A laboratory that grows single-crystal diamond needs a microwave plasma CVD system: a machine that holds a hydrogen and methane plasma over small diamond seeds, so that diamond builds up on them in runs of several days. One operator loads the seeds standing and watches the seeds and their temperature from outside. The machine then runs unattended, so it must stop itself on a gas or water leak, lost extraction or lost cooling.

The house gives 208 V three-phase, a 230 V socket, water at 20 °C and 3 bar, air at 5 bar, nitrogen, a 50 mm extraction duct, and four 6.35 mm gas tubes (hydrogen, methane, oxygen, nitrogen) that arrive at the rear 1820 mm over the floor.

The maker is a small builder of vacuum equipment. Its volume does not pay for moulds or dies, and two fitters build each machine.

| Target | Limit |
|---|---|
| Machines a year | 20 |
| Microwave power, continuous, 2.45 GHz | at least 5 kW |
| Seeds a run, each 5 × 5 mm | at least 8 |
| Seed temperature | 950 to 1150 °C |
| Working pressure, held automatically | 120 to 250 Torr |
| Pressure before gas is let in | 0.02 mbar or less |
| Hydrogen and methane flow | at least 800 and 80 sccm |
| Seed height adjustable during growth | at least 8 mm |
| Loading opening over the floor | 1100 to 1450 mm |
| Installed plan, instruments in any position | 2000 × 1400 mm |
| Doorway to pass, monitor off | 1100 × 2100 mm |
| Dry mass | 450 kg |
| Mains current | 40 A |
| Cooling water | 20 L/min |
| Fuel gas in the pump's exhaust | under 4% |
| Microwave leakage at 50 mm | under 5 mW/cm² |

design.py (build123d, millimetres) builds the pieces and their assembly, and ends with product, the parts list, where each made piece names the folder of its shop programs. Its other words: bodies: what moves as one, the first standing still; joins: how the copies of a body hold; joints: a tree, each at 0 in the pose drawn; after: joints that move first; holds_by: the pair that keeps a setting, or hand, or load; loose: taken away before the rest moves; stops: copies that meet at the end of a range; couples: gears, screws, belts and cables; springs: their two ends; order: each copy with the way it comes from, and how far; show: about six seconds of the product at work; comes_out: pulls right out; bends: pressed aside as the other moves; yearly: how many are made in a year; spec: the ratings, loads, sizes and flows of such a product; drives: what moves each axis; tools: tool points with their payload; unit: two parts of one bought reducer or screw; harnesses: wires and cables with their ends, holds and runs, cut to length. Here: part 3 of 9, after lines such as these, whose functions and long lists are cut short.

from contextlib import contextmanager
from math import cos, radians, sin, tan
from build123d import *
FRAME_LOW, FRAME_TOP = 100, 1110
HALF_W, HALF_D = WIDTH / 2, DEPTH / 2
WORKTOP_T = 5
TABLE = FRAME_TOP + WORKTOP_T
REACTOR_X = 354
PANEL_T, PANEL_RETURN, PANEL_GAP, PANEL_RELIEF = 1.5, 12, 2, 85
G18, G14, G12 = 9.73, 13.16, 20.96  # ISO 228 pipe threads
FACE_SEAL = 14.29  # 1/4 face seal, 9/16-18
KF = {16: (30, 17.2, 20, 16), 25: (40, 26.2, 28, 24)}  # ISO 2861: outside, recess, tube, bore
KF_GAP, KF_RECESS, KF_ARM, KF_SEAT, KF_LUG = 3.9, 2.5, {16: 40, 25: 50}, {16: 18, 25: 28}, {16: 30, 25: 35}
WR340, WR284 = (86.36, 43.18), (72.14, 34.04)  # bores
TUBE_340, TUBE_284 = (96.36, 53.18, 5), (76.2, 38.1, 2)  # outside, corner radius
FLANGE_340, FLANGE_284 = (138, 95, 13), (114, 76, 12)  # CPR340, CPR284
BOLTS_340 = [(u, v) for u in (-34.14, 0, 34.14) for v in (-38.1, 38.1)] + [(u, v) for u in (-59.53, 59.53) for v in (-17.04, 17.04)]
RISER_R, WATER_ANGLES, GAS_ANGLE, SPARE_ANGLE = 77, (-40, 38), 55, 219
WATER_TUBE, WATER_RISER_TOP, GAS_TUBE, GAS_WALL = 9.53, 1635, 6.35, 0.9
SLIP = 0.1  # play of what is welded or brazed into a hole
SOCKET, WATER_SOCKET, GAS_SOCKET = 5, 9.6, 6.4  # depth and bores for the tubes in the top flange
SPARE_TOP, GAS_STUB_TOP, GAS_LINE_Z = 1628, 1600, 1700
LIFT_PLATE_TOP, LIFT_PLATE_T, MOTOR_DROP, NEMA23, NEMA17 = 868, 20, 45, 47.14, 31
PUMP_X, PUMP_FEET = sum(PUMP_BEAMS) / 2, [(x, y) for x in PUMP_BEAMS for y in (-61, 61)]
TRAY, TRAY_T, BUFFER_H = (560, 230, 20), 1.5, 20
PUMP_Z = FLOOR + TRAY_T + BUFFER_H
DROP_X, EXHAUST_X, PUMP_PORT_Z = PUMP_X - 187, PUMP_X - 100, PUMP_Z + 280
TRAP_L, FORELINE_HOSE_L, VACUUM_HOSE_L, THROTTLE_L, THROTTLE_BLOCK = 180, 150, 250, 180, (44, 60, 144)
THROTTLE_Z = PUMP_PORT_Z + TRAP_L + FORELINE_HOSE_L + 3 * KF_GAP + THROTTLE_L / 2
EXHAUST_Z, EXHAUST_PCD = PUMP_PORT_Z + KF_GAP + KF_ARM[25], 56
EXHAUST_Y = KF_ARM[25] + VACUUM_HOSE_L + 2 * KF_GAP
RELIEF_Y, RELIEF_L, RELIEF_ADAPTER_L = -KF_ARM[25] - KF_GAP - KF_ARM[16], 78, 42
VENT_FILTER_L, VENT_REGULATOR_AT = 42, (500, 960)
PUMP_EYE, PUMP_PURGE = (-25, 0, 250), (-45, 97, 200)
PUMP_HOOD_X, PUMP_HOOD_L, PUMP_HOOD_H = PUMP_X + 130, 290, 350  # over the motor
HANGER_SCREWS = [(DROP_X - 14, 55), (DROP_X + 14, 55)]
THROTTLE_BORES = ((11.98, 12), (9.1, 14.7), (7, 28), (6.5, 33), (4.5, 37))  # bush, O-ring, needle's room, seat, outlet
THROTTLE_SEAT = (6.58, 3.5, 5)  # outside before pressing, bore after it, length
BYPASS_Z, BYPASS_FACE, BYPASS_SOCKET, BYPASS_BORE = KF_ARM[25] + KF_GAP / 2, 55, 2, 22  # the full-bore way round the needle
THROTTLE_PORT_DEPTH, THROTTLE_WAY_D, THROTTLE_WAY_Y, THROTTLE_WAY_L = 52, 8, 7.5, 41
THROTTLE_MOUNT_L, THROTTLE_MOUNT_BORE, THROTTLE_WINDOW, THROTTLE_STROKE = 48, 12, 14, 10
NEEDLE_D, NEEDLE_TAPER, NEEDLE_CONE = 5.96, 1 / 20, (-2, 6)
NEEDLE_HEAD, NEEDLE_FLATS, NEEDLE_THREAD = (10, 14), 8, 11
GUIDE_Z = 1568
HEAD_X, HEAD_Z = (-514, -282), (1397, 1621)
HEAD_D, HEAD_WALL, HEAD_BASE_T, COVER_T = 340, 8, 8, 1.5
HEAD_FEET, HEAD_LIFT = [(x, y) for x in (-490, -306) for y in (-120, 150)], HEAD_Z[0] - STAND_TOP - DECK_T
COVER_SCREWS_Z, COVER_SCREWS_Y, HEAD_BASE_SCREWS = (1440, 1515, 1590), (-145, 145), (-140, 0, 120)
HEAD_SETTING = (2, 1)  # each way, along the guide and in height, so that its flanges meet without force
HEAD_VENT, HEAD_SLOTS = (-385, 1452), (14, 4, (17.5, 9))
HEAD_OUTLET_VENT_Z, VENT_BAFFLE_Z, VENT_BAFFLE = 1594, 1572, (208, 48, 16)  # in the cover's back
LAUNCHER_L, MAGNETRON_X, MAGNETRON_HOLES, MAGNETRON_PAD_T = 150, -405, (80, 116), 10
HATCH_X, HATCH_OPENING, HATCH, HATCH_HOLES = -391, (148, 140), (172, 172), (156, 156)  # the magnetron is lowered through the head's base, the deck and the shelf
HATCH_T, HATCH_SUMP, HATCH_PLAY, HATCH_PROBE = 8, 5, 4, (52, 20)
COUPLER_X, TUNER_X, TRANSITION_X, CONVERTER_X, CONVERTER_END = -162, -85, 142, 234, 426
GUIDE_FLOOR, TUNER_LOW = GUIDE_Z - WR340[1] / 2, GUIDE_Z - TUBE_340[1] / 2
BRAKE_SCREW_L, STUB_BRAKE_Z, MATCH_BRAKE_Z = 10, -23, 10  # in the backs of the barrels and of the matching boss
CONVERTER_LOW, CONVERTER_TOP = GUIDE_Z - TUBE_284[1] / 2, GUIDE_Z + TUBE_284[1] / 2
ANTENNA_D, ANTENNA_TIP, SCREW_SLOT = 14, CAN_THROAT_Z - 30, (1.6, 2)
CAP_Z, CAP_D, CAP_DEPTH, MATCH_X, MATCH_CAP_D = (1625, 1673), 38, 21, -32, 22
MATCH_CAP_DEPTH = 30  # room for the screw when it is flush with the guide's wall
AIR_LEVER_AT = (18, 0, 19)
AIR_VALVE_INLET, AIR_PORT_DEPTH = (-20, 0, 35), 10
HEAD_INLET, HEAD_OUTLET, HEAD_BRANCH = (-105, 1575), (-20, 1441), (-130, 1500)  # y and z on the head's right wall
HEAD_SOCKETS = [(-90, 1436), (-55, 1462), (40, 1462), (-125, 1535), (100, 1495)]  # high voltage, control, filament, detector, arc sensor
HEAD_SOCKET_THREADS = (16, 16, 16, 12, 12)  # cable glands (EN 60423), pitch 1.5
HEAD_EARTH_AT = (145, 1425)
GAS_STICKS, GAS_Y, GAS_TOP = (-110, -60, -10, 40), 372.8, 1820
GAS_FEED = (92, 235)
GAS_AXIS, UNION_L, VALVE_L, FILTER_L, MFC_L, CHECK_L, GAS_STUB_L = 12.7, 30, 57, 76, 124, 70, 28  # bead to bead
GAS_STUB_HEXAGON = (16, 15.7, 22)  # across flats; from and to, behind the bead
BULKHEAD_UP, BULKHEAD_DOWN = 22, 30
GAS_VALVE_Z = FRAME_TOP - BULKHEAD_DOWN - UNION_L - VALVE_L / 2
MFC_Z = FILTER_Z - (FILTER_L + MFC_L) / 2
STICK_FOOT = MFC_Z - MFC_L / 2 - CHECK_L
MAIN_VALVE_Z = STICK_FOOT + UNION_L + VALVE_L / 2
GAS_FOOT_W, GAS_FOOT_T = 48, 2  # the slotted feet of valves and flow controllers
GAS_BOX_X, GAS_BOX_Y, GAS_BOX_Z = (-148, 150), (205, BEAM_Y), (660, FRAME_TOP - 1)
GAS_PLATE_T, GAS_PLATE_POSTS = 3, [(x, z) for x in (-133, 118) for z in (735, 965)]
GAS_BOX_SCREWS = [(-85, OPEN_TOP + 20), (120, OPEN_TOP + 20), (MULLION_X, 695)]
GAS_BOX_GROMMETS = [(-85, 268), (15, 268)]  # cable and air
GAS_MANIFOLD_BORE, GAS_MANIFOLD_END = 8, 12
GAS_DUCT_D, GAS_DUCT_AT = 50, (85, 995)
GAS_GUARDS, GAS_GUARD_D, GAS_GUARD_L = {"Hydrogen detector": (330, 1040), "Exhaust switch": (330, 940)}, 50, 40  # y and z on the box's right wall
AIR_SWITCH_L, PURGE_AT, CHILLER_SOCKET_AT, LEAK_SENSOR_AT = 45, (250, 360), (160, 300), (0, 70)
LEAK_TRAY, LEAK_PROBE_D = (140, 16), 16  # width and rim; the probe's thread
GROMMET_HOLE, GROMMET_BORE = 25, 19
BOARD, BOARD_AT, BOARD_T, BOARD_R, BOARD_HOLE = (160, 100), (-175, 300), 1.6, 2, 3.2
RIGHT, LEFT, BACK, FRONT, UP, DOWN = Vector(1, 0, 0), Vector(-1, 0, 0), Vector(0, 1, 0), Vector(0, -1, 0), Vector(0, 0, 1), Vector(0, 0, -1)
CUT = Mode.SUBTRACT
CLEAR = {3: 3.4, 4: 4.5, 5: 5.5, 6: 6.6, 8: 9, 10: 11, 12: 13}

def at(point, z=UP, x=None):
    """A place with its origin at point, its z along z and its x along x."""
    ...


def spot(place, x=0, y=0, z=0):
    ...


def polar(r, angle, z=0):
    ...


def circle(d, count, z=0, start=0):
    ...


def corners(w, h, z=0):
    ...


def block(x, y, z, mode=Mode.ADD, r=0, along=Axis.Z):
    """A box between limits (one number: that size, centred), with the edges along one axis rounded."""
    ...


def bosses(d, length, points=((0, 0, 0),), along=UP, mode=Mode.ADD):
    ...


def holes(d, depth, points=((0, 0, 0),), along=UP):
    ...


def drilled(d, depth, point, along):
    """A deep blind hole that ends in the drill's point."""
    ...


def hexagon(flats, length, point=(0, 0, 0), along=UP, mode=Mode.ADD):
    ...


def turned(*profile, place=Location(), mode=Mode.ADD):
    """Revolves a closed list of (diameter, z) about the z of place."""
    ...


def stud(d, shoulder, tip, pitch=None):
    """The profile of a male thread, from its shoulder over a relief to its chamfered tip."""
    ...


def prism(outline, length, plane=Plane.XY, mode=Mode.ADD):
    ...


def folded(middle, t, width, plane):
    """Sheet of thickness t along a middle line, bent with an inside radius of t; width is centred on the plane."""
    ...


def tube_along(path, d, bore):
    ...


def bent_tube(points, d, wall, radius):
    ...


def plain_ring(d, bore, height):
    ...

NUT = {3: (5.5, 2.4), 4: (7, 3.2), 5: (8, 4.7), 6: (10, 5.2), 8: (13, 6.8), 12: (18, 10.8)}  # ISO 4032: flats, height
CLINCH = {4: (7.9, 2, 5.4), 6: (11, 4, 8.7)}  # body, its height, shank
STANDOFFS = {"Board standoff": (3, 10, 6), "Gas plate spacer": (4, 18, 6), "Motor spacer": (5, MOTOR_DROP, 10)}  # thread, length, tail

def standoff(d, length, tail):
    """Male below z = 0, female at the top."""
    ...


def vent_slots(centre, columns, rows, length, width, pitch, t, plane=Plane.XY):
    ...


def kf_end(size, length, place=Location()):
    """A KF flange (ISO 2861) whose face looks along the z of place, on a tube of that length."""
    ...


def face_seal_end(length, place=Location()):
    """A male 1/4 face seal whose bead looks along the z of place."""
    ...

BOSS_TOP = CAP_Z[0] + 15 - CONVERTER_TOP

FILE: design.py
def make_antenna():
    tip = ANTENNA_TIP - CONVERTER_TOP - BOSS_TOP
    with BuildPart() as antenna:
        turned((0, tip), (ANTENNA_D, tip), (ANTENNA_D, 0), (20, 0), (20, 6), (0, 6))
        fillet(antenna.edges().filter_by(GeomType.CIRCLE).sort_by(Axis.Z)[0], 5)
    return antenna.part


def cap_nut(d, thread, depth, high):
    with BuildPart() as cap:
        turned((thread, 0), (d - 2, 0), (d, 1), (d, high - 2), (d - 4, high), (0, high), (0, depth), (thread, depth))
    return cap.part


def make_antenna_cap():
    return cap_nut(CAP_D, 24, CAP_DEPTH, CAP_Z[1] - CAP_Z[0])


def make_matching_boss():
    with BuildPart() as boss:
        turned((8, -2), (12, -2), (12, 0), (18, 0), (18, BOSS_TOP - 16), *stud(16, BOSS_TOP - 16, BOSS_TOP, 1), (8.5, BOSS_TOP), (8.5, 18), (8, 18))
        holes(4, 18, [(0, 0, MATCH_BRAKE_Z)], BACK)
    return boss.part


def make_matching_screw():
    with BuildPart() as screw:
        turned((0, -68), (5, -68), (8, -66.5), (8, 0), (0, 0))
        block(8, SCREW_SLOT[0], (-SCREW_SLOT[1], 0), CUT)
    return screw.part


def make_matching_cap():
    nut = cap_nut(MATCH_CAP_D, 16, CAP_DEPTH, CAP_Z[1] - CAP_Z[0] - 3)
    with BuildPart() as cap:
        add(nut)
        holes(CLEAR[8], MATCH_CAP_DEPTH)
    return cap.part


def make_arc_sensor():
    with BuildPart() as sensor:
        turned((0, -8), (8, -8), (8, 0), (12, 0), (12, 14), (7, 22), (0, 22))
        hexagon(13, 5)
    return sensor.part


def make_window_air_valve():
    with BuildPart() as valve:
        turned((5, -5), (G18, -5), (G18, 0), (13, 0), (13, 9), (22, 11), (22, 27), (15, 29), (15, 42), (0, 42), (0, 29), (5, 29))
        hexagon(14, 5)
        bosses(11, AIR_LEVER_AT[0], [AIR_LEVER_AT], LEFT)
        holes(5.05, 6, [AIR_LEVER_AT], LEFT)
        bosses(12, 20, [AIR_VALVE_INLET], RIGHT)  # elbow to the rear
        holes(6, 20, [AIR_VALVE_INLET], RIGHT)
        holes(5, 39)
    return valve.part


def make_window_air_lever():
    with BuildPart() as lever:
        prism([(-18, 26), (-13, 34), (0, 34), (40, 40), (66, 43), (68, 33), (38, 27), (8, 12), (-6, 12)], 5, Plane.YZ.offset(AIR_LEVER_AT[0]))
        bosses(5, 5.5, [AIR_LEVER_AT], LEFT)  # stem
    return lever.part


ISOLATOR_PORTS = [(-36, -TUBE_340[1] / 2 - 8, z) for z in (38, 78)]


def make_isolator():
    length, high = COUPLER_X - HEAD_X[1], TUBE_340[1]
    with BuildPart() as isolator:
        block(104, high, (0, length), r=3)
        for z in (0, length - FLANGE_340[2]):
            block(*FLANGE_340[:2], (z, z + FLANGE_340[2]), r=9)
            holes(6, FLANGE_340[2], [(u, v, z) for u, v in BOLTS_340])
        block(96, high + 16, (20, length - 20), r=8, along=Axis.Y)  # cooling plates
        block((-48, 30), (0, 48), (20, 56), r=4, along=Axis.Y)  # magnet yoke
        block((0, 190), high, (16, length - 16), r=5, along=Axis.X)  # water load
        block(*WR340, (0, length), CUT)
        holes(G18, 7, ISOLATOR_PORTS, BACK)
    return isolator.part


# ======== Microwave head

HEAD_IN_X, HEAD_IN_Y = (HEAD_X[0] + HEAD_WALL, HEAD_X[1] - HEAD_WALL), HEAD_D / 2 - COVER_T
HEAD_FLOOR, HEAD_CEILING = HEAD_Z[0] + HEAD_BASE_T, HEAD_Z[1] - COVER_T
MAGNETRON_AT = Vector(MAGNETRON_X, 0, TUNER_LOW - MAGNETRON_PAD_T)
ANODE_Z, ANODE_PORTS, ANODE_PAD = -41, ((36, -14, -41), (36, 14, -41)), -36  # middle of the anode, floors of its water sockets, thermostat's pad
FILAMENT_X, FILAMENT_END = (-12, 12), (66, -100)  # terminals under the magnetron's seat
TRANSFORMER_AT, TRANSFORMER_HOLES, SECONDARY = (MAGNETRON_X, 124), (96, 50), (-28, 84)
STRAP, PIPE_X, PIPE_R = (12, 1.5), (-338, -323), 15
COVER_SWITCH_AT, COVER_SWITCH_HOLES = (-120, HEAD_CEILING - 12), ((-11.1, -5.15), (11.1, 5.15))
HEAD_FAN_Y, HEAD_FAN_HOLES = -135, 71.5
FAN_BRACKET_SCREWS = [(HEAD_VENT[0] + x, HEAD_FAN_Y + 14) for x in (-22, 22)]
HEAD_BOARD, HEAD_BOARD_AT = (100, 70), (-100, 1530)
TERMINAL_GUARD_X, TERMINAL_GUARD_Y, TERMINAL_GUARD_H, TERMINAL_GUARD_T = (-32, 60, 82), (54, 110), 104, 2  # roof's edge, wall and foot's edge from the magnetron's axis
TERMINAL_GUARD_SCREWS = [(74, 91), (74, 103)]


def make_head_base():
    with BuildPart() as base:
        block(HEAD_IN_X, 2 * HEAD_IN_Y, (0, HEAD_BASE_T))
        holes(6, HEAD_BASE_T, HEAD_FEET)
        holes(4, HEAD_BASE_T, FAN_BRACKET_SCREWS + [p + Vector(TRANSFORMER_AT) for p in corners(*TRANSFORMER_HOLES)] + [(MAGNETRON_X + x, y) for x, y in TERMINAL_GUARD_SCREWS])
        with Locations((HATCH_X, 0)):
            block(*HATCH_OPENING, (0, HEAD_BASE_T), CUT, r=8)
            holes(CLEAR[4], HEAD_BASE_T, corners(*HATCH_HOLES))
        for x, inward in zip(HEAD_IN_X, (RIGHT, LEFT)):
            holes(4, 12, [(x, y, HEAD_BASE_T / 2) for y in HEAD_BASE_SCREWS], inward)
    return base.part


def make_head_hatch():
    """Also the sump under the anode's water joints. Its screws are reached only with the interlocked cover off."""
    with BuildPart() as hatch:
        block(*HATCH, (0, HATCH_T), r=5)
        block(HATCH_OPENING[0] + 4, HATCH_OPENING[1] + 4, (HATCH_T - HATCH_SUMP, HATCH_T), CUT, r=10)
        holes(4, HATCH_T, corners(*HATCH_HOLES))
        holes(LEAK_PROBE_D + 0.5, HATCH_T, [HATCH_PROBE])
    return hatch.part


def make_terminal_guard():
    """Wall and roof between the water pipes and the filament straps; the cathode's lead passes its hole."""
    t, (edge, wall, foot), (front, back) = TERMINAL_GUARD_T, TERMINAL_GUARD_X, TERMINAL_GUARD_Y
    with BuildPart() as guard:
        folded([(foot, t / 2), (wall, t / 2), (wall, TERMINAL_GUARD_H), (edge, TERMINAL_GUARD_H)], t, back - front, Plane.XZ.offset(-(front + back) / 2))
        holes(CLEAR[4], t, TERMINAL_GUARD_SCREWS)
        holes(14, t, [(wall - t / 2, TRANSFORMER_AT[1] + SECONDARY[0], SECONDARY[1] + 3)], RIGHT)
    return guard.part


def head_wall():
    """x is the cabinet's y, and y the height over the guide's axis."""
    block(2 * HEAD_IN_Y, (HEAD_Z[0] - GUIDE_Z, HEAD_CEILING - GUIDE_Z), (0, HEAD_WALL), r=2)
    holes(CLEAR[4], HEAD_WALL, [(y, HEAD_Z[0] + HEAD_BASE_T / 2 - GUIDE_Z) for y in HEAD_BASE_SCREWS])
    for s in (-1, 1):
        holes(3, 9, [(s * HEAD_IN_Y, z - GUIDE_Z, HEAD_WALL / 2) for z in COVER_SCREWS_Z], LEFT * s)
    holes(3, 9, [(y, HEAD_CEILING - GUIDE_Z, HEAD_WALL / 2) for y in COVER_SCREWS_Y], FRONT)


def make_head_end_wall():
    with BuildPart() as wall:
        head_wall()
        holes(3, HEAD_WALL, [p + Vector(HEAD_BOARD_AT) - Vector(0, GUIDE_Z) for p in board_holes(HEAD_BOARD)])
        holes(3, HEAD_WALL, [Vector(p) + Vector(COVER_SWITCH_AT) - Vector(0, GUIDE_Z) for p in COVER_SWITCH_HOLES])
    return wall.part


def make_head_guide_wall():
    with BuildPart() as wall:
        head_wall()
        block(*WR340, (0, HEAD_WALL), CUT, r=2.5)
        holes(CLEAR[6], HEAD_WALL, BOLTS_340)
        holes(20, HEAD_WALL, [(HEAD_INLET[0], HEAD_INLET[1] - GUIDE_Z)])  # M20 x 1.5
        holes(G14, HEAD_WALL, [(HEAD_OUTLET[0], HEAD_OUTLET[1] - GUIDE_Z)])
        holes(16, HEAD_WALL, [(HEAD_BRANCH[0], HEAD_BRANCH[1] - GUIDE_Z)])  # M16 x 1.5
        for (y, z), thread in zip(HEAD_SOCKETS, HEAD_SOCKET_THREADS):
            holes(thread, HEAD_WALL, [(y, z - GUIDE_Z)])
        holes(6, HEAD_WALL, [(HEAD_EARTH_AT[0], HEAD_EARTH_AT[1] - GUIDE_Z)])
    return wall.part


def cover_screws():
    """Points and faces of the cover's screws."""
    xs = (HEAD_X[0] + HEAD_WALL / 2, HEAD_X[1] - HEAD_WALL / 2)
    return [([(x, out.Y * HEAD_D / 2, z) for x in xs for z in COVER_SCREWS_Z], out) for out in (FRONT, BACK)] + [([(x, y, HEAD_Z[1]) for x in xs for y in COVER_SCREWS_Y], UP)]


def make_head_cover():
    y, top, datum = (HEAD_D - COVER_T) / 2, HEAD_Z[1] - HEAD_Z[0] - COVER_T / 2, Vector(sum(HEAD_X) / 2, 0, HEAD_Z[0])
    with BuildPart() as cover:
        folded([(-y, 0), (-y, top), (y, top), (y, 0)], COVER_T, HEAD_X[1] - HEAD_X[0], Plane.YZ)
        vent_slots((HEAD_VENT[0] - datum.X, HEAD_VENT[1] - datum.Z), 5, 9, *HEAD_SLOTS, COVER_T, Plane.XZ.offset(y))
        vent_slots((0, HEAD_OUTLET_VENT_Z - datum.Z), 11, 4, *HEAD_SLOTS, COVER_T, Plane.XZ.offset(-y))
        for points, out in cover_screws():
            holes(CLEAR[3], COVER_T, [Vector(p) - datum for p in points], -out)
    return cover.part


def make_vent_baffle():
    """A shelf under the cover's rear slots: no probe that enters them can point at the live straps."""
    (width, reach, leg), t = VENT_BAFFLE, COVER_T
    with BuildPart() as baffle:
        folded([(-t / 2, -leg), (-t / 2, -t / 2), (-reach, -t / 2)], t, width, Plane.YZ)
    return baffle.part


def make_head_spacer():
    """Turned on its stud, it sets the head's height; the screw from below locks it."""
    high = HEAD_LIFT - HEAD_SETTING[1]
    with BuildPart() as foot:
        hexagon(22, high)
        bosses(6, HEAD_BASE_T + HEAD_SETTING[1], [(0, 0, high)])
        holes(6, 11)
    return foot.part


def make_magnetron():
    with BuildPart() as tube:
        block(100, 132, (-4, 0), r=6)
        block(90, 100, (-78, -4), r=5, along=Axis.X)
        block(90, 88, (-72, -10), CUT)  # yoke
        turned((0, -72), (84, -72), (84, -58), (58, -58), (58, -24), (84, -24), (84, -10), (30, -10), (30, 22), (22, 22), (22, 36), (16, 40), (0, 40))  # magnets, cooled anode, antenna
        block(72, 72, (-118, -78), r=4)  # filter box
        ports = [(8, y, z) for _, y, z in ANODE_PORTS]
        bosses(14, 40, ports, RIGHT)
        for port in ANODE_PORTS:
            hexagon(17, 14, port, RIGHT)
        bosses(18, 12, [(ANODE_PAD, 0, ANODE_Z)], RIGHT)
        turned((42, ANODE_Z - 10), (52, ANODE_Z - 10), (52, ANODE_Z + 10), (42, ANODE_Z + 10), mode=CUT)  # water jacket
        block((0, 28), 4, (ANODE_Z - 10, ANODE_Z + 10))  # the web sends the water round the anode
        holes(8, 40, [(18, y, z) for _, y, z in ANODE_PORTS], RIGHT)
        holes(10, 14, ANODE_PORTS, RIGHT)
        holes(4, 7.5, [(ANODE_PAD, 0, ANODE_Z)], RIGHT)
        bosses(12, FILAMENT_END[0], [(x, *FILAMENT_END) for x in FILAMENT_X], FRONT)  # filament and cathode
        holes(4, 9, [(x, *FILAMENT_END) for x in FILAMENT_X], FRONT)
        holes(CLEAR[5], 4, corners(*MAGNETRON_HOLES), DOWN)
    return tube.part


def make_filament_transformer():
    with BuildPart() as transformer:
        block(110, 64, (0, 2), r=4)
        block(78, 36, (2, 67))
        block(50, 76, (15, 54), r=10)
        bosses(12, 32, [(x, *SECONDARY) for x in FILAMENT_X], DOWN)
        holes(4, 9, [(x, *SECONDARY) for x in FILAMENT_X], DOWN)
        holes(CLEAR[4], 2, corners(*TRANSFORMER_HOLES))
    return transformer.part


def make_filament_strap():
    """Carries 33 A from the transformer; its origin is on the magnetron's terminal."""
    width, t = STRAP
    reach, rise = TRANSFORMER_AT[1] + SECONDARY[0] - FILAMENT_END[0], HEAD_FLOOR + SECONDARY[1] - MAGNETRON_AT.Z - FILAMENT_END[1]
    with BuildPart() as strap:
        folded([(t / 2, -7), (t / 2, rise + t / 2), (reach + 7, rise + t / 2)], t, width, Plane.YZ)
        holes(CLEAR[4], t, along=BACK)
        holes(CLEAR[4], t, [(0, reach, rise)])
    return strap.part


def anode_pipe(port, x, wall):
    """From a socket of the magnetron to its adapter in the head's wall."""
    start = MAGNETRON_AT + port
    return [Vector(p) - MAGNETRON_AT for p in (start, (x, start.Y, start.Z), (x, *wall), (HEAD_IN_X[1] - 4, *wall))], 10, 1, PIPE_R


ANODE_FEED, ANODE_RETURN = map(anode_pipe, ANODE_PORTS, PIPE_X, (HEAD_INLET, HEAD_BRANCH))


def make_anode_feed_pipe():
    return bent_tube(*ANODE_FEED)


def make_anode_return_pipe():
    return bent_tube(*ANODE_RETURN)


def disc_thermostat():
    with BuildPart() as thermostat:
        bosses(4, 6, along=DOWN)
        hexagon(17, 4)
        bosses(16, 14)
        for x in (-5, 5):
            block((x - 0.4, x + 0.4), 4.8, (14, 22))
    return thermostat.part


def make_anode_thermostat():
    return disc_thermostat()


def make_window_thermostat():
    return disc_thermostat()


def make_cover_switch():
    with BuildPart() as switch:
        block(28, 16, (0, 10), r=2.5)
        block((5, 9), (8, HEAD_CEILING - COVER_SWITCH_AT[1]), (3, 7))
        for x in (-4, 4):
            block((x - 0.4, x + 0.4), (-15, -8), (2.6, 7.4))
        holes(3.1, 10, COVER_SWITCH_HOLES)
    return switch.part


def make_head_fan():
    with BuildPart() as fan:
        block(80, 80, (0, 25), r=4)
        holes(76, 25)
        holes(CLEAR[4], 25, corners(HEAD_FAN_HOLES, HEAD_FAN_HOLES))
        bosses(34, 23)
        block(78, 4, (0, 3))
        block(4, 78, (0, 3))
        with PolarLocations(26, 7):
            with Locations(Location((0, 0, 14), (40, 0, 0))):
                Box(22, 20, 1)
    return fan.part


def make_fan_bracket():
    centre = HEAD_VENT[1] - HEAD_FLOOR
    with BuildPart() as bracket:
        folded([(22, 1), (1, 1), (1, centre + 44)], 2, 88, Plane.YZ)
        holes(74, 2, [(0, 0, centre)], BACK)
        holes(CLINCH[4][2], 2, [(p.X, 0, centre + p.Y) for p in corners(HEAD_FAN_HOLES, HEAD_FAN_HOLES)], BACK)
        holes(CLEAR[4], 2, [(x - HEAD_VENT[0], y - HEAD_FAN_Y) for x, y in FAN_BRACKET_SCREWS])
    return bracket.part


def board_holes(size, z=0):
    """At the corners; a long board has a pair in the middle too."""
    return corners(size[0] - 10, size[1] - 10, z) + corners(0, size[1] - 10, z)[:2 * (size[0] > 120)]


def bare_board(size):
    with BuildPart() as board:
        block(*size, (0, BOARD_T), r=BOARD_R)
        holes(BOARD_HOLE, BOARD_T, board_holes(size))
    return board.part


def make_head_board():
    return bare_board(HEAD_BOARD)


def make_interlock_board():
    return bare_board(BOARD)


def make_board_standoff():
    return standoff(*STANDOFFS["Board standoff"])


def cable_gland(thread, flats, high, bore):
    with BuildPart() as gland:
        turned((0, -10), (thread, -10), (thread, high / 3), (flats, high / 3), (flats, 0.8 * high), (bore + 4, high), (0, high))
        hexagon(flats, high / 4)
        holes(bore, high + 10, [(0, 0, -10)])
    return gland.part


def make_high_voltage_gland():
    return cable_gland(16, 20, 22, 7.5)


def make_head_gland():
    return cable_gland(16, 20, 22, 5.3)


def make_sensor_gland():
    return cable_gland(12, 14, 19, 4)


def make_detector_gland():
    return cable_gland(12, 14, 19, 3)


# ======== Vacuum line but for the gauge's fittings

def make_kf_centring_ring(size):
    lip, bore = KF[size][1] - 0.2, KF[size][3]
    seat, web = KF_SEAT[size], KF_GAP / 2
    with BuildPart() as ring:
        turned((bore, -4), (lip, -4), (lip, -web), (seat, -web), (seat, web), (lip, web), (lip, 4), (bore, 4))
    return ring.part


def make_kf_seal(size):
    with BuildPart() as seal:
        with BuildSketch(Plane.XZ):
            with Locations((KF_SEAT[size] / 2 + 2.5, 0)):
                Circle(2.5)
        revolve(axis=Axis.Z)
    return seal.part


def kf_clamp_half(size, side, hole):
    """The hinge lies at -x and the lug at +x; side is the sign of y."""
    d, bore, lug = KF[size][0], KF[size][2] + 3, KF_LUG[size]
    root, mouth = [3.02 + KF_GAP / 2 + tan(radians(15)) * (d - across) / 2 for across in (d + 2, bore)]
    with BuildPart() as half:
        Cylinder(d / 2 + 7.5, 16)
        block((d / 2, lug + 6), 18, 16, r=3)
        block((-d / 2 - 17, -d / 2), 12, 16, r=5)
        turned((0, -8), (bore, -8), (bore, -mouth), (d + 2, -root), (d + 2, root), (bore, mouth), (bore, 8), (0, 8), mode=CUT)
        block((0, lug + 6), 2, 16, CUT)
        block(3 * d, (0, -side * d), 16, CUT)
        holes(hole, 18, [(lug, 9, 0)], FRONT)
    return half.part


def make_kf_clamp(size):
    return kf_clamp_half(size, 1, 5)


def make_kf_clamp_jaw(size):
    half = kf_clamp_half(size, -1, CLEAR[5])
    with BuildPart() as screw:
        turned((0, -19), (5, -19), (5, 0), (11, 0), (9, 8), (0, 8))
        block(3, 26, (4, 14), r=4, along=Axis.X)
    with BuildPart() as jaw:
        add(half)
        add(at((KF_LUG[size], -9, 0), FRONT) * screw.part)  # the captive wing screw
    return jaw.part


def make_kf_elbow(size):
    """One face lies on z = 0 and looks up; the other looks along x."""
    arm, (_, _, tube, bore) = KF_ARM[size], KF[size]
    with BuildPart() as elbow:
        with BuildLine(Plane.XZ) as bend:
            CenterArc((arm - 14, -14), arm - 14, 180, 90)
        tube_along(bend.wire(), tube, bore)
        kf_end(size, 14)
        kf_end(size, 14, at((arm, 0, -arm), RIGHT))
    return elbow.part


def make_kf_tee(size):
    """One face of its run lies on z = 0 and looks up; the branch looks along x."""
    arm, bore = KF_ARM[size], KF[size][3]
    middle = DOWN * arm
    with BuildPart() as tee:
        for out in (UP, DOWN, RIGHT):
            kf_end(size, arm, at(middle + out * arm, out))
        for out in (UP, DOWN, RIGHT):
            holes(bore, arm, [middle], out)
    return tee.part


def compression_outlet(length):
    """A nut and ferrule for a tube of 10 x 8, that far under a flange's face."""
    hexagon(19, 15, (0, 0, -length))
    holes(8, length, along=DOWN)


def make_relief_valve():
    with BuildPart() as valve:
        kf_end(16, 16)
        hexagon(27, 40, (0, 0, -16), DOWN)
        bosses(14, RELIEF_L - 16, [(0, 0, -16)], DOWN)
        compression_outlet(RELIEF_L)
    return valve.part


def make_relief_adapter():
    with BuildPart() as adapter:
        kf_end(25, 16)
        turned((0, -16), (28, -16), (28, -19), (14, -22), (14, -RELIEF_ADAPTER_L), (0, -RELIEF_ADAPTER_L))
        compression_outlet(RELIEF_ADAPTER_L)
    return adapter.part


def make_gauge_reducer():
    with BuildPart() as reducer:
        kf_end(25, 12)
        turned((24, -12), (28, -12), (20, -28), (16, -28))
        kf_end(16, 12, at((0, 0, -40), DOWN))
    return reducer.part


def make_line_cross():
    arm = KF_ARM[25]
    with BuildPart() as cross:
        for size, out in ((25, RIGHT), (25, LEFT), (16, FRONT), (16, BACK)):
            kf_end(size, arm, at(out * arm, out, UP))
        for size, out in ((25, RIGHT), (16, BACK)):
            holes(KF[size][3], 2 * arm, [out * -arm], out)
    return cross.part


def angle_valve(size, body, high):
    """The seat's port lies on z = 0 and looks down; the side port looks along x."""
    arm, bore = KF_ARM[size], KF[size][3]
    with BuildPart() as valve:
        bosses(body, arm + 5, [(0, 0, 20)])
        block(body, body, (arm + 25, high), r=6)
        kf_end(size, 22, at((0, 0, 0), DOWN))
        kf_end(size, arm, at((arm, 0, arm), RIGHT))
        holes(bore, arm)
        holes(body - 6, arm - 5, [(0, 0, 24)])
        holes(bore, arm, [(0, 0, arm)], RIGHT)
        turned((4, high), (10, high), (10, high + 14), (4, high + 14))  # push-in air port
    return valve.part


def make_isolation_valve():
    return angle_valve(25, 43, 153)


def make_bypass_valve():
    return angle_valve(25, 43, 153)


def make_bypass_flange():
    with BuildPart() as flange:
        kf_end(25, BYPASS_FACE - THROTTLE_BLOCK[0] / 2 + BYPASS_SOCKET)
    return flange.part


def make_bypass_elbow():
    """Its weld end lies on x = 0; the folds let its flange, which looks down, settle on the valve's."""
    arm, (_, _, tube, bore), folds = KF_ARM[25], KF[25], 8
    bend = BYPASS_FACE - THROTTLE_BLOCK[0] / 2 + BYPASS_SOCKET + KF_GAP + 14
    wave = [(32 if k % 2 else 26, 10 + k * (bend - 14) / (2 * folds)) for k in range(2 * folds + 1)]
    with BuildPart() as elbow:
        turned((tube, 0), (tube, 10), *wave, (tube, bend - 4), (tube, bend), (bore, bend), (bore, bend - 4), *[(d - 1, z) for d, z in wave[::-1]], (bore, 10), (bore, 0), place=at((0, 0, 0), RIGHT))
        with BuildLine(Plane.XZ) as path:
            CenterArc((bend, 14 - arm), arm - 14, 0, 90)
        tube_along(path.wire(), tube, bore)
        kf_end(25, 14, at((bend + arm - 14, 0, -arm), DOWN))
    return elbow.part


def make_vent_valve():
    return angle_valve(16, 33, 125)


def make_vent_filter():
    """A closed housing; the nitrogen comes in at its far end."""
    with BuildPart() as vent:
        kf_end(16, 14)
        turned((0, -14), (20, -14), (20, -32), (12, -32), (12, -VENT_FILTER_L), (0, -VENT_FILTER_L))
    return vent.part


def make_capacitance_gauge():
    with BuildPart() as gauge:
        kf_end(16, 30)
        bosses(55, 79, [(0, 0, -30)], DOWN)
        block(31, 12.5, (-115, -109))
    return gauge.part


def make_foreline_trap():
    with BuildPart() as trap:
        kf_end(25, 26)
        turned((24, -26), (76, -26), (76, 26 - TRAP_L), (24, 26 - TRAP_L), (24, 28 - TRAP_L), (73, 28 - TRAP_L), (73, -28), (24, -28))
        kf_end(25, 26, at((0, 0, -TRAP_L), DOWN))
    return trap.part


def bellows_hose(length, folds):
    wave = [(32 if k % 2 else 26, -17 - k * (length - 34) / (2 * folds)) for k in range(2 * folds + 1)]
    with BuildPart() as hose:
        kf_end(25, 17)
        turned(*wave, *[(d - 1, z) for d, z in wave[::-1]])
        kf_end(25, 17, at((0, 0, -length), DOWN))
    return hose.part


def make_foreline_hose():
    return bellows_hose(FORELINE_HOSE_L, 13)


def make_vacuum_hose():
    return bellows_hose(VACUUM_HOSE_L, 24)

def make_exhaust_bulkhead():
    length, wall = HALF_D + 32 - EXHAUST_Y, HALF_D - EXHAUST_Y
    with BuildPart() as nipple:
        kf_end(25, length / 2, at((0, 0, 0), DOWN))
        kf_end(25, length / 2, Pos(0, 0, length))
        turned((28, wall - 6), (68, wall - 6), (68, wall), (28, wall))
        holes(5, 6, circle(EXHAUST_PCD, 4, wall, 45), DOWN)
    return nipple.part


def make_vacuum_pump():
    with BuildPart() as pump:
        block((-260, 0), 100, (14, 250), r=10, along=Axis.X)
        block((-260, 0), 158, (50, 250), r=10, along=Axis.X)  # oil box
        block(290, 175, (0, 14), r=8)
        turned((0, 0), (149, 0), (149, 254), (137, 260), (0, 260), place=at((0, 0, 110), RIGHT))  # motor
        block((47, 161), 96, (160, 215), r=5)  # terminal box
        holes(32, 6, [(-260, 0, 112)], RIGHT)  # sight glass
        holes(CLEAR[6], 14, [(x - PUMP_X, y) for x, y in PUMP_FEET])
        holes(8, 18, [PUMP_EYE], DOWN)
        bosses(14, 20, [PUMP_PURGE], FRONT)  # push-in for the nitrogen that sweeps the oil box
        for x in (DROP_X, EXHAUST_X):
            kf_end(25, 30, Pos(x - PUMP_X, 0, PUMP_PORT_Z - PUMP_Z))
    return pump.part


def make_pump_buffer():
    with BuildPart() as buffer:
        turned((0, -14), (6, -14), (6, 0), (30, 0), (30, BUFFER_H), (6, BUFFER_H), (6, BUFFER_H - 8), (0, BUFFER_H - 8))
    return buffer.part


def make_drip_tray():
    (length, width, high), t = TRAY, TRAY_T
    with BuildPart() as tray:
        side = (width - t) / 2
        folded([(-side, high), (-side, t / 2), (side, t / 2), (side, high)], t, length, Plane.YZ)
        holes(CLEAR[6], t, [(x - PUMP_X, y) for x, y in PUMP_FEET])
        holes(LEAK_PROBE_D + 0.5, t, [(LEAK_SENSOR_AT[0] - PUMP_X, LEAK_SENSOR_AT[1])])
    return tray.part


def make_pump_hood():
    """One of two halves that keep water from the stage's fittings off the motor; its leg is open to the cooling air."""
    t = TRAY_T
    side, top = (TRAY[1] + t) / 2, PUMP_HOOD_H - t / 2
    with BuildPart() as hood:
        folded([(-side, 4), (-side, top), (0, top)], t, PUMP_HOOD_L, Plane.YZ)
        block(PUMP_HOOD_L - 60, 2 * TRAY[1], (30, PUMP_HOOD_H - 50), CUT, r=15, along=Axis.Y)
    return hood.part


def make_drip_tray_end():
    with BuildPart() as wall:
        block(TRAY[1], (0, TRAY[2]), (0, TRAY_T))
        fillet(wall.edges().filter_by(Axis.Z).group_by(Axis.Y)[0], 2 * TRAY_T)
    return wall.part


THROTTLE_FRONT = -THROTTLE_BLOCK[1] / 2
SEAT_D, SEAT_DEPTH = THROTTLE_SEAT[1], THROTTLE_BORES[2][1]
NEEDLE_SHOULDER = -SEAT_DEPTH  # it stops on the bush, so the cone cannot wedge
NEEDLE_END = NEEDLE_SHOULDER - NEEDLE_HEAD[1]
NEEDLE_GROUND = [(NEEDLE_D, NEEDLE_SHOULDER), (NEEDLE_D, NEEDLE_CONE[0] - 1), *[(SEAT_D - NEEDLE_TAPER * z, z) for z in NEEDLE_CONE]]
ACTUATOR_REACH = THROTTLE_MOUNT_L + SEAT_DEPTH + NEEDLE_END  # from its face to the shut needle


def make_throttle_body():
    """The gas comes down in front of the seat, passes it along y, and leaves behind it."""
    front = [(0, THROTTLE_FRONT, 0)]
    with BuildPart() as body:
        block(*THROTTLE_BLOCK)
        for out in (UP, DOWN):
            face = out * THROTTLE_L / 2
            kf_end(25, THROTTLE_PORT_DEPTH, at(face, out))
            holes(KF[25][3], THROTTLE_PORT_DEPTH, [face], -out)
            drilled(THROTTLE_WAY_D, THROTTLE_WAY_L, face - out * THROTTLE_PORT_DEPTH + FRONT * THROTTLE_WAY_Y * out.Z, -out)
        bypass = [(THROTTLE_BLOCK[0] / 2, 0, z) for z in (-BYPASS_Z, BYPASS_Z)]
        holes(BYPASS_BORE, THROTTLE_BLOCK[0] / 2, bypass, LEFT)
        holes(KF[25][2] + SLIP, BYPASS_SOCKET, bypass, LEFT)
        for d, depth in THROTTLE_BORES:
            holes(d, depth, front, BACK)
        holes(3, 8, [(p.X, THROTTLE_FRONT, p.Y) for p in corners(NEMA17, NEMA17)], BACK)
        holes(5, 14, [(x, -THROTTLE_FRONT, 0) for x in (-14, 14)], FRONT)
    return body.part


def make_throttle_needle():
    """Its cone meets the seat's edge on z = 0."""
    d = NEEDLE_HEAD[0]
    with BuildPart() as needle:
        turned((0, NEEDLE_END), (d - 1, NEEDLE_END), (d, NEEDLE_END + 0.5), (d, NEEDLE_SHOULDER), *NEEDLE_GROUND, (0, NEEDLE_CONE[1]))
        holes(4, NEEDLE_THREAD, [(0, 0, NEEDLE_END)])
        for s in (-1, 1):
            block((s * NEEDLE_FLATS / 2, s * d), d, (NEEDLE_END, NEEDLE_SHOULDER), CUT)  # spanner flats
    return needle.part


def make_throttle_bush():
    return plain_ring(12, 6, 12)


def make_throttle_seat():
    """Pressing closes its bore by 0.08, so it goes in drilled under size and is reamed in the body, in line with the bush."""
    return plain_ring(*THROTTLE_SEAT)


def make_throttle_mount():
    length = THROTTLE_MOUNT_L
    with BuildPart() as mount:
        bosses(30, length)
        for z in (0, length - 5):
            block(44, 44, (z, z + 5), r=4)
            holes(CLEAR[3], 5, corners(NEMA17, NEMA17, z))
        holes(THROTTLE_MOUNT_BORE, length)
        holes(22.05, length - 5, [(0, 0, 5)])
        holes(THROTTLE_WINDOW, 20, [(0, 0, length - ACTUATOR_REACH)], RIGHT)  # shows the needle's lift
    return mount.part


def make_throttle_motor():
    sleeve = ACTUATOR_REACH - NUT[4][1] - THROTTLE_STROKE
    with BuildPart() as motor:
        block(42.3, 42.3, (-34, 0))
        chamfer(motor.edges().filter_by(Axis.Z), 4)
        bosses(22, 2)
        bosses(16, sleeve)
        holes(3, 4.5, corners(NEMA17, NEMA17), DOWN)
        holes(6.1, sleeve + 20, [(0, 0, sleeve)], DOWN)
        block(16, (-28, -21), (-32, -25))  # socket
    return motor.part


def make_throttle_motor_shaft():
    with BuildPart() as shaft:
        turned((0, -8), (6, -8), (6, ACTUATOR_REACH - 6), (4, ACTUATOR_REACH - 6), (4, ACTUATOR_REACH + 6), (0, ACTUATOR_REACH + 6))
    return shaft.part


def make_line_hanger():
    top = FRAME_TOP - THROTTLE_Z
    with BuildPart() as hanger:
        folded([(1.5, -14), (1.5, top - 1.5), (38, top - 1.5)], 3, 48, Plane.YZ)
        holes(CLEAR[5], 3, [(-14, 0, 0), (14, 0, 0)], BACK)
        holes(CLINCH[6][2], 3, [(x - DROP_X, y + THROTTLE_FRONT, top) for x, y in HANGER_SCREWS], DOWN)
    return hanger.part


# ======== Gas: the flow runs along x, GAS_AXIS over the base

MFC_HOLES, VALVE_HOLES = [(-32, -19.5), (32, 19.5)], [(-14, -19.5), (14, 19.5)]  # in their feet
GAS_PLATE_Y = GAS_Y + GAS_AXIS + GAS_FOOT_T
GAS_MANIFOLD_Y, GAS_MANIFOLD_Z, GAS_MANIFOLD_SCREWS = 232, GAS_BOX_Z[0] + PANEL_T + 10, [(-35, -8.5), (65, -8.5)]
MANIFOLD_TUBES = (*GAS_STICKS, GAS_FEED[0])
GAS_FEED_Z = FRAME_TOP - BULKHEAD_DOWN - 50
GAS_COVER_SCREWS = [(GAS_BOX_Y[0] + 14, z) for z in (700, 1040)]
GAS_INLET = Vector(REACTOR_X, 0) + polar(RISER_R, GAS_ANGLE)
GAS_HEADING = (GAS_INLET - Vector(GAS_FEED)).normalized()
TOGGLE_AT, TOGGLE_L = GAS_INLET - GAS_HEADING * 115 + UP * GAS_LINE_Z, 58


def on_gas_plate(x, z, flow=DOWN):
    return at((x, GAS_Y + GAS_AXIS, z), FRONT, flow)


MFCS = [on_gas_plate(x, MFC_Z) for x in GAS_STICKS]
GAS_VALVES = [on_gas_plate(x, GAS_VALVE_Z) for x in GAS_STICKS] + [on_gas_plate(GAS_FEED[0], MAIN_VALVE_Z, UP)]


def face_seal_ends(length, body, z=0):
    for out in (LEFT, RIGHT):
        face_seal_end((length - body) / 2 + 1, at(out * length / 2 + UP * z, out))
    holes(4.6, length, [(-length / 2, 0, z)], RIGHT)


def slotted_foot(length, slots):
    """It is screwed down from the front, after the seals are made."""
    with BuildSketch() as foot:
        RectangleRounded(length, GAS_FOOT_W, 2)
        with Locations(*slots):
            SlotOverall(8, CLEAR[4], mode=CUT)
    extrude(foot.sketch, -GAS_FOOT_T)


def swivel_ended(length, body=None):
    """Two glands along z with beads at 0 and length. Each has a female nut that turns freely and slides back to free its mate."""
    with BuildPart() as fitting:
        bosses(8.9, length)
        if body:
            bosses(*body, [(0, 0, (length - body[1]) / 2)])
        for bead, out in ((Vector(), DOWN), (UP * length, UP)):
            hexagon(19.05, 20.6, bead + out * 11, -out)
            holes(FACE_SEAL, 11, [bead], out)
        holes(4.6, length)
    return fitting.part


def make_flow_controller():
    with BuildPart() as controller:
        block(80, 28.5, (0, 29))
        block(78, 27.5, (20, 122), r=4, along=Axis.Y)
        block(31, 12.5, (122, 128))
        face_seal_ends(MFC_L, 80, GAS_AXIS)
        slotted_foot(80, MFC_HOLES)
    return controller.part


def make_gas_valve():
    with BuildPart() as valve:
        block(28.5, 28.5, (0, 24))
        turned((0, 24), (26, 24), (26, 33), (18, 33), (18, 39), (34, 39), (34, 70), (30, 72), (10, 72), (10, 86), (4, 86), (4, 72), (0, 72))
        face_seal_ends(VALVE_L, 28.5, GAS_AXIS)
        slotted_foot(42, VALVE_HOLES)
    return valve.part


def make_gas_filter():
    return swivel_ended(FILTER_L, (24, 26))


def make_check_valve():
    return swivel_ended(CHECK_L, (22, 22))


def make_gas_union():
    return swivel_ended(UNION_L)


def make_gas_tube_adapter():
    with BuildPart() as adapter:
        hexagon(19.05, 20, (0, 0, -11))
        hexagon(14.3, 13, (0, 0, 9))
        holes(FACE_SEAL, 11, along=DOWN)
        holes(4.6, 8)
        holes(GAS_TUBE, 14, [(0, 0, 8)])
    return adapter.part


def make_gas_bulkhead():
    """Its shoulder lies on the worktop."""
    with BuildPart() as union:
        hexagon(19.05, 6)
        bosses(11, 9)
        hexagon(14.3, BULKHEAD_UP - 9, (0, 0, 9))
        bosses(FACE_SEAL, 16, along=DOWN)
        face_seal_end(22, at((0, 0, -WORKTOP_T - BULKHEAD_DOWN), DOWN))
        holes(4.6, 40, [(0, 0, -20)])
        holes(GAS_TUBE, 14, [(0, 0, BULKHEAD_UP)], DOWN)
    return union.part


def make_gas_bulkhead_nut():
    with BuildPart() as nut:
        hexagon(19.05, 5)
        holes(FACE_SEAL, 5)
    return nut.part


def make_gas_manifold():
    left, right = GAS_STICKS[0] - 16, GAS_FEED[0] + 16
    mouths = [(x, GAS_AXIS, 0) for x in MANIFOLD_TUBES]
    with BuildPart() as bar:
        block((left, right), 2 * GAS_AXIS, 20)
        drilled(GAS_MANIFOLD_BORE, right - left - GAS_MANIFOLD_END, (right, 0, 0), LEFT)
        holes(4.6, GAS_AXIS, mouths, FRONT)
        holes(GAS_SOCKET, 2, mouths, FRONT)
        holes(4, 10, [(x, y, -10) for x, y in GAS_MANIFOLD_SCREWS])
    return bar.part


def make_manifold_stub():
    """A spanner on its hexagon keeps the nut's torque from the weld."""
    flats, start, end = GAS_STUB_HEXAGON
    with BuildPart() as stub:
        face_seal_end(start)
        hexagon(flats, end - start, (0, 0, -start), DOWN)
        bosses(GAS_TUBE, GAS_STUB_L - end, [(0, 0, -end)], DOWN)
        holes(4.6, GAS_STUB_L, along=DOWN)
    return stub.part


def manifold_tube():
    """From a stick's stub down and forward; its long leg takes up the differences in the sticks' lengths."""
    drop = GAS_MANIFOLD_Z - STICK_FOOT + GAS_STUB_L
    return [(0, 0, 0), (0, 0, drop), (0, GAS_MANIFOLD_Y + GAS_AXIS - 2 - GAS_Y, drop)], GAS_TUBE, GAS_WALL, 15


def make_manifold_tube():
    return bent_tube(*manifold_tube())


def make_manifold_plug():
    with BuildPart() as plug:
        turned((0, -4), (GAS_MANIFOLD_BORE - SLIP, -4), (GAS_MANIFOLD_BORE - SLIP, 0), (12, 0), (12, 3), (0, 3))
    return plug.part


def make_gas_plate():
    """x and y are the cabinet's x and z."""
    def flat(places, points):
        return [(spot(place, *p).X, spot(place, *p).Z) for place in places for p in points]

    with BuildPart() as plate:
        block((GAS_BOX_X[0] + 7, GAS_BOX_X[1] - 20), (GAS_PLATE_POSTS[0][1] - 10, GAS_VALVE_Z + 21), (-GAS_PLATE_T, 0), r=4)
        holes(CLEAR[4], GAS_PLATE_T, GAS_PLATE_POSTS, DOWN)
        holes(36, GAS_PLATE_T, [GAS_DUCT_AT], DOWN)
        holes(4, GAS_PLATE_T, flat(MFCS, MFC_HOLES) + flat(GAS_VALVES, VALVE_HOLES), DOWN)
    return plate.part


def make_gas_plate_spacer():
    return standoff(*STANDOFFS["Gas plate spacer"])


def make_gas_box():
    """In the cabinet's x; its back lies on y = 0 and its floor on z = 0."""
    (left, right), depth, high, t = GAS_BOX_X, GAS_BOX_Y[1] - GAS_BOX_Y[0], GAS_BOX_Z[1] - GAS_BOX_Z[0], PANEL_T
    with BuildPart() as box:
        folded([(left + t / 2, -depth), (left + t / 2, -t / 2), (right - t / 2, -t / 2), (right - t / 2, -depth)], t, high - 3 * t, Plane.XY.offset((high + 3 * t) / 2))
        folded([(-depth, t / 2), (-t / 2, t / 2), (-t / 2, 30)], t, right - left - 6 * t, Plane.YZ.offset((left + right) / 2))
        for d, points in ((CLEAR[6], GAS_BOX_SCREWS), (CLINCH[4][2], GAS_PLATE_POSTS), (GAS_DUCT_D - 3, [GAS_DUCT_AT])):
            holes(d, t, [(x, 0, z - GAS_BOX_Z[0]) for x, z in points], FRONT)
        holes(GROMMET_HOLE, t, [(x, y - GAS_BOX_Y[1]) for x, y in GAS_BOX_GROMMETS])
        holes(CLEAR[4], t, [(x, GAS_MANIFOLD_Y + y - GAS_BOX_Y[1]) for x, y in GAS_MANIFOLD_SCREWS])
        holes(16.5, t, [(right, y - GAS_BOX_Y[1], z - GAS_BOX_Z[0]) for y, z in GAS_GUARDS.values()], LEFT)
        holes(CLINCH[4][2], right - left, [(left, y - GAS_BOX_Y[1], z - GAS_BOX_Z[0]) for y, z in GAS_COVER_SCREWS], RIGHT)
    return box.part


def make_gas_box_cover():
    (left, right), high, t = GAS_BOX_X, GAS_BOX_Z[1] - GAS_BOX_Z[0], PANEL_T
    with BuildPart() as cover:
        folded([(left - t / 2, 24), (left - t / 2, -1.5 * t), (right + t / 2, -1.5 * t), (right + t / 2, 24)], t, high, Plane.XY.offset(high / 2))
        vent_slots((0, 40), 4, 2, 50, 5, (62, 14), 4, Plane.XZ)
        holes(CLEAR[4], right - left + 2 * t, [(left - t, y - GAS_BOX_Y[0], z - GAS_BOX_Z[0]) for y, z in GAS_COVER_SCREWS], RIGHT)
    return cover.part


def make_gas_box_duct():
    return plain_ring(GAS_DUCT_D, GAS_DUCT_D - 3, 80)


def gas_guard(mouth):
    """Its nose, M16 x 1, passes through the box's wall at z = 0; its lead leaves toward -y."""
    with BuildPart() as guard:
        turned((0, -8), (mouth, -8), (mouth, -14), (16, -14), (16, 0), (GAS_GUARD_D, 0), (GAS_GUARD_D, GAS_GUARD_L - 3), (GAS_GUARD_D - 6, GAS_GUARD_L), (0, GAS_GUARD_L))
        bosses(10, GAS_GUARD_D / 2 + 6, [(0, 0, GAS_GUARD_L / 2)], FRONT)
    return guard.part


def make_hydrogen_detector():
    return gas_guard(11)


def make_exhaust_switch():
    return gas_guard(4)


def make_purge_switch():
    """Meters the pump's nitrogen: in by its nose, through the rear panel, and out along z."""
    guard = gas_guard(8)
    with BuildPart() as switch:
        add(guard)
        bosses(14, 16, [(0, 0, GAS_GUARD_L)])
    return switch.part


def make_vent_regulator():
    """Lets the chamber up with nitrogen: in by its nose, through the rear panel, and out along z."""
    with BuildPart() as regulator:
        turned((0, -8), (8, -8), (8, -14), (16, -14), (16, 0), (40, 0), (40, GAS_GUARD_L), (12, GAS_GUARD_L), (12, GAS_GUARD_L + 16), (0, GAS_GUARD_L + 16))
    return regulator.part


def make_guard_nut():
    with BuildPart() as nut:
        hexagon(20, 4)
        holes(16, 4)
    return nut.part


def gas_feed_tube():
    """Corners, diameter, wall and bend radius."""
    x, y = 0, GAS_FEED[1] - GAS_Y
    start = MAIN_VALVE_Z + VALVE_L / 2 + 8
    return [(x, 0, 0), (x, 0, GAS_FEED_Z - start), (x, y, GAS_FEED_Z - start), (x, y, FRAME_TOP - BULKHEAD_DOWN - 8 - start)], GAS_TUBE, GAS_WALL, 15


def make_gas_feed_tube():
    return bent_tube(*gas_feed_tube())


TUBE_FOOT = TABLE + BULKHEAD_UP - 14


def gas_riser():
    return [(0, 0, 0), (0, 0, GAS_TOP - TUBE_FOOT), (0, 110, GAS_TOP - TUBE_FOOT)], GAS_TUBE, GAS_WALL, 25


def make_gas_riser():
    return bent_tube(*gas_riser())


def gas_line():
    foot = Vector(*GAS_FEED, TUBE_FOOT)
    return [(0, 0, 0), (0, 0, GAS_LINE_Z - TUBE_FOOT), TOGGLE_AT - GAS_HEADING * (TOGGLE_L / 2 - 14) - foot], GAS_TUBE, GAS_WALL, 15


def make_gas_line():
    return bent_tube(*gas_line())


def gas_drop():
    foot = GAS_INLET + UP * (GAS_STUB_TOP + 6)
    return [(0, 0, 0), (0, 0, GAS_LINE_Z - foot.Z), TOGGLE_AT + GAS_HEADING * (TOGGLE_L / 2 - 14) - foot], GAS_TUBE, GAS_WALL, 20


def make_gas_drop():
    return bent_tube(*gas_drop())


def compression_ends(length, along):
    """A body with a nut and a seat for 1/4 tube at each end."""
    bosses(11, length, [along * (-length / 2)], along)
    for out in (along, -along):
        hexagon(14.3, 12, out * (length / 2), -out)
        holes(GAS_TUBE, 14, [out * (length / 2)], -out)
    holes(4.6, length, [along * (-length / 2)], along)


def make_tube_union():
    with BuildPart() as union:
        compression_ends(34, UP)
    return union.part


def make_toggle_valve():
    with BuildPart() as valve:
        block(22, 16, (-9, 9), r=2)
        turned((0, 9), (13, 9), (13, 18), (8, 22), (0, 22))
        turned((0, 0), (6, 0), (10, 30), (7, 36), (0, 36), place=at((0, 0, 17), (0.3, 0, 1)))
        compression_ends(TOGGLE_L, RIGHT)
    return valve.part


def make_inlet_cap():
    with BuildPart() as cap:
        hexagon(16, 26, (0, 0, -14))
        bosses(13, 16)
        holes(GAS_TUBE, 14, along=DOWN)
    return cap.part


# ======== Water and air

COUPLER_L, BARB_D, BARB_L, FLOW_SWITCH_L, WATER_VALVE_L = 65, 8.5, 20, 60, 33
OUTLET_PIPE_L, TEE_L, SHORT_COUPLER_L = 129, 36, 48


def coupler_body(length, d):
    return [(15, 0), (17, 0), (17, 12), (d, 13), (d, 0.65 * length), (d - 2, 0.65 * length + 1), (d - 2, length - 10), (15, length - 9), (15, length), (BARB_D, length), (BARB_D, length + BARB_L), (6, length + BARB_L)]


def make_riser_coupler():
    with BuildPart() as coupler:
        turned(*coupler_body(COUPLER_L, 21), (6, 16), (WATER_TUBE, 16), (WATER_TUBE, 0))
    return coupler.part


def make_head_coupler():
    with BuildPart() as coupler:
        turned(*coupler_body(SHORT_COUPLER_L, 20), (6, -9), (G14, -9), (G14, 0))
    return coupler.part


def make_wall_adapter():
    with BuildPart() as adapter:
        hexagon(22, 7)
        turned((0, -26), (17, -26), (17, -8), (20, -8), (20, 0), (0, 0))
        holes(10, 26, along=DOWN)
        holes(G14, 10, [(0, 0, 7)], DOWN)
    return adapter.part


def make_wall_union():
    with BuildPart() as union:
        hexagon(19, 5)
        turned((0, -26), (14, -26), (14, -8), (16, -8), (16, 0), (15, 0), (15, 22), (0, 22))
        holes(8, 48, [(0, 0, -26)])
        holes(10, 14, [(0, 0, -26)])
    return union.part


def make_outlet_pipe():
    """Blind: it only carries the tee and the return hose."""
    with BuildPart() as pipe:
        turned((0, -9), (G14, -9), (G14, 0), (16, 0), (16, OUTLET_PIPE_L), (G14, OUTLET_PIPE_L), (G14, OUTLET_PIPE_L + 9), (0, OUTLET_PIPE_L + 9))
    return pipe.part


def make_outlet_tee():
    with BuildPart() as tee:
        hexagon(19, TEE_L)
        bosses(15, 22, [(0, 0, TEE_L / 2)], BACK)
        holes(9, TEE_L)
        holes(8, 22, [(0, 0, TEE_L / 2)], BACK)
        holes(G14, 10)
        holes(G14, 10, [(0, 0, TEE_L)], DOWN)
    return tee.part


def make_isolator_elbow():
    with BuildPart() as elbow:
        hexagon(13, 5)
        turned((0, -6), (G18, -6), (G18, 0), (12, 0), (12, 26), (16, 26), (16, 42), (0, 42))
        bosses(14, 23, [(0, 0, 34)], RIGHT)
        holes(6, 40, [(0, 0, -6)])
        holes(8, 23, [(0, 0, 34)], RIGHT)
    return elbow.part


def make_hose_clip(d):
    with BuildPart() as clip:
        turned((d, 0), (d + 1.6, 0), (d + 1.6, 9), (d, 9))
        block((d / 2 + 0.2, d / 2 + 7), 14, (0, 9), r=2, along=Axis.Y)
        hexagon(6, 5, (d / 2 + 3.6, 7, 4.5), BACK)
    return clip.part
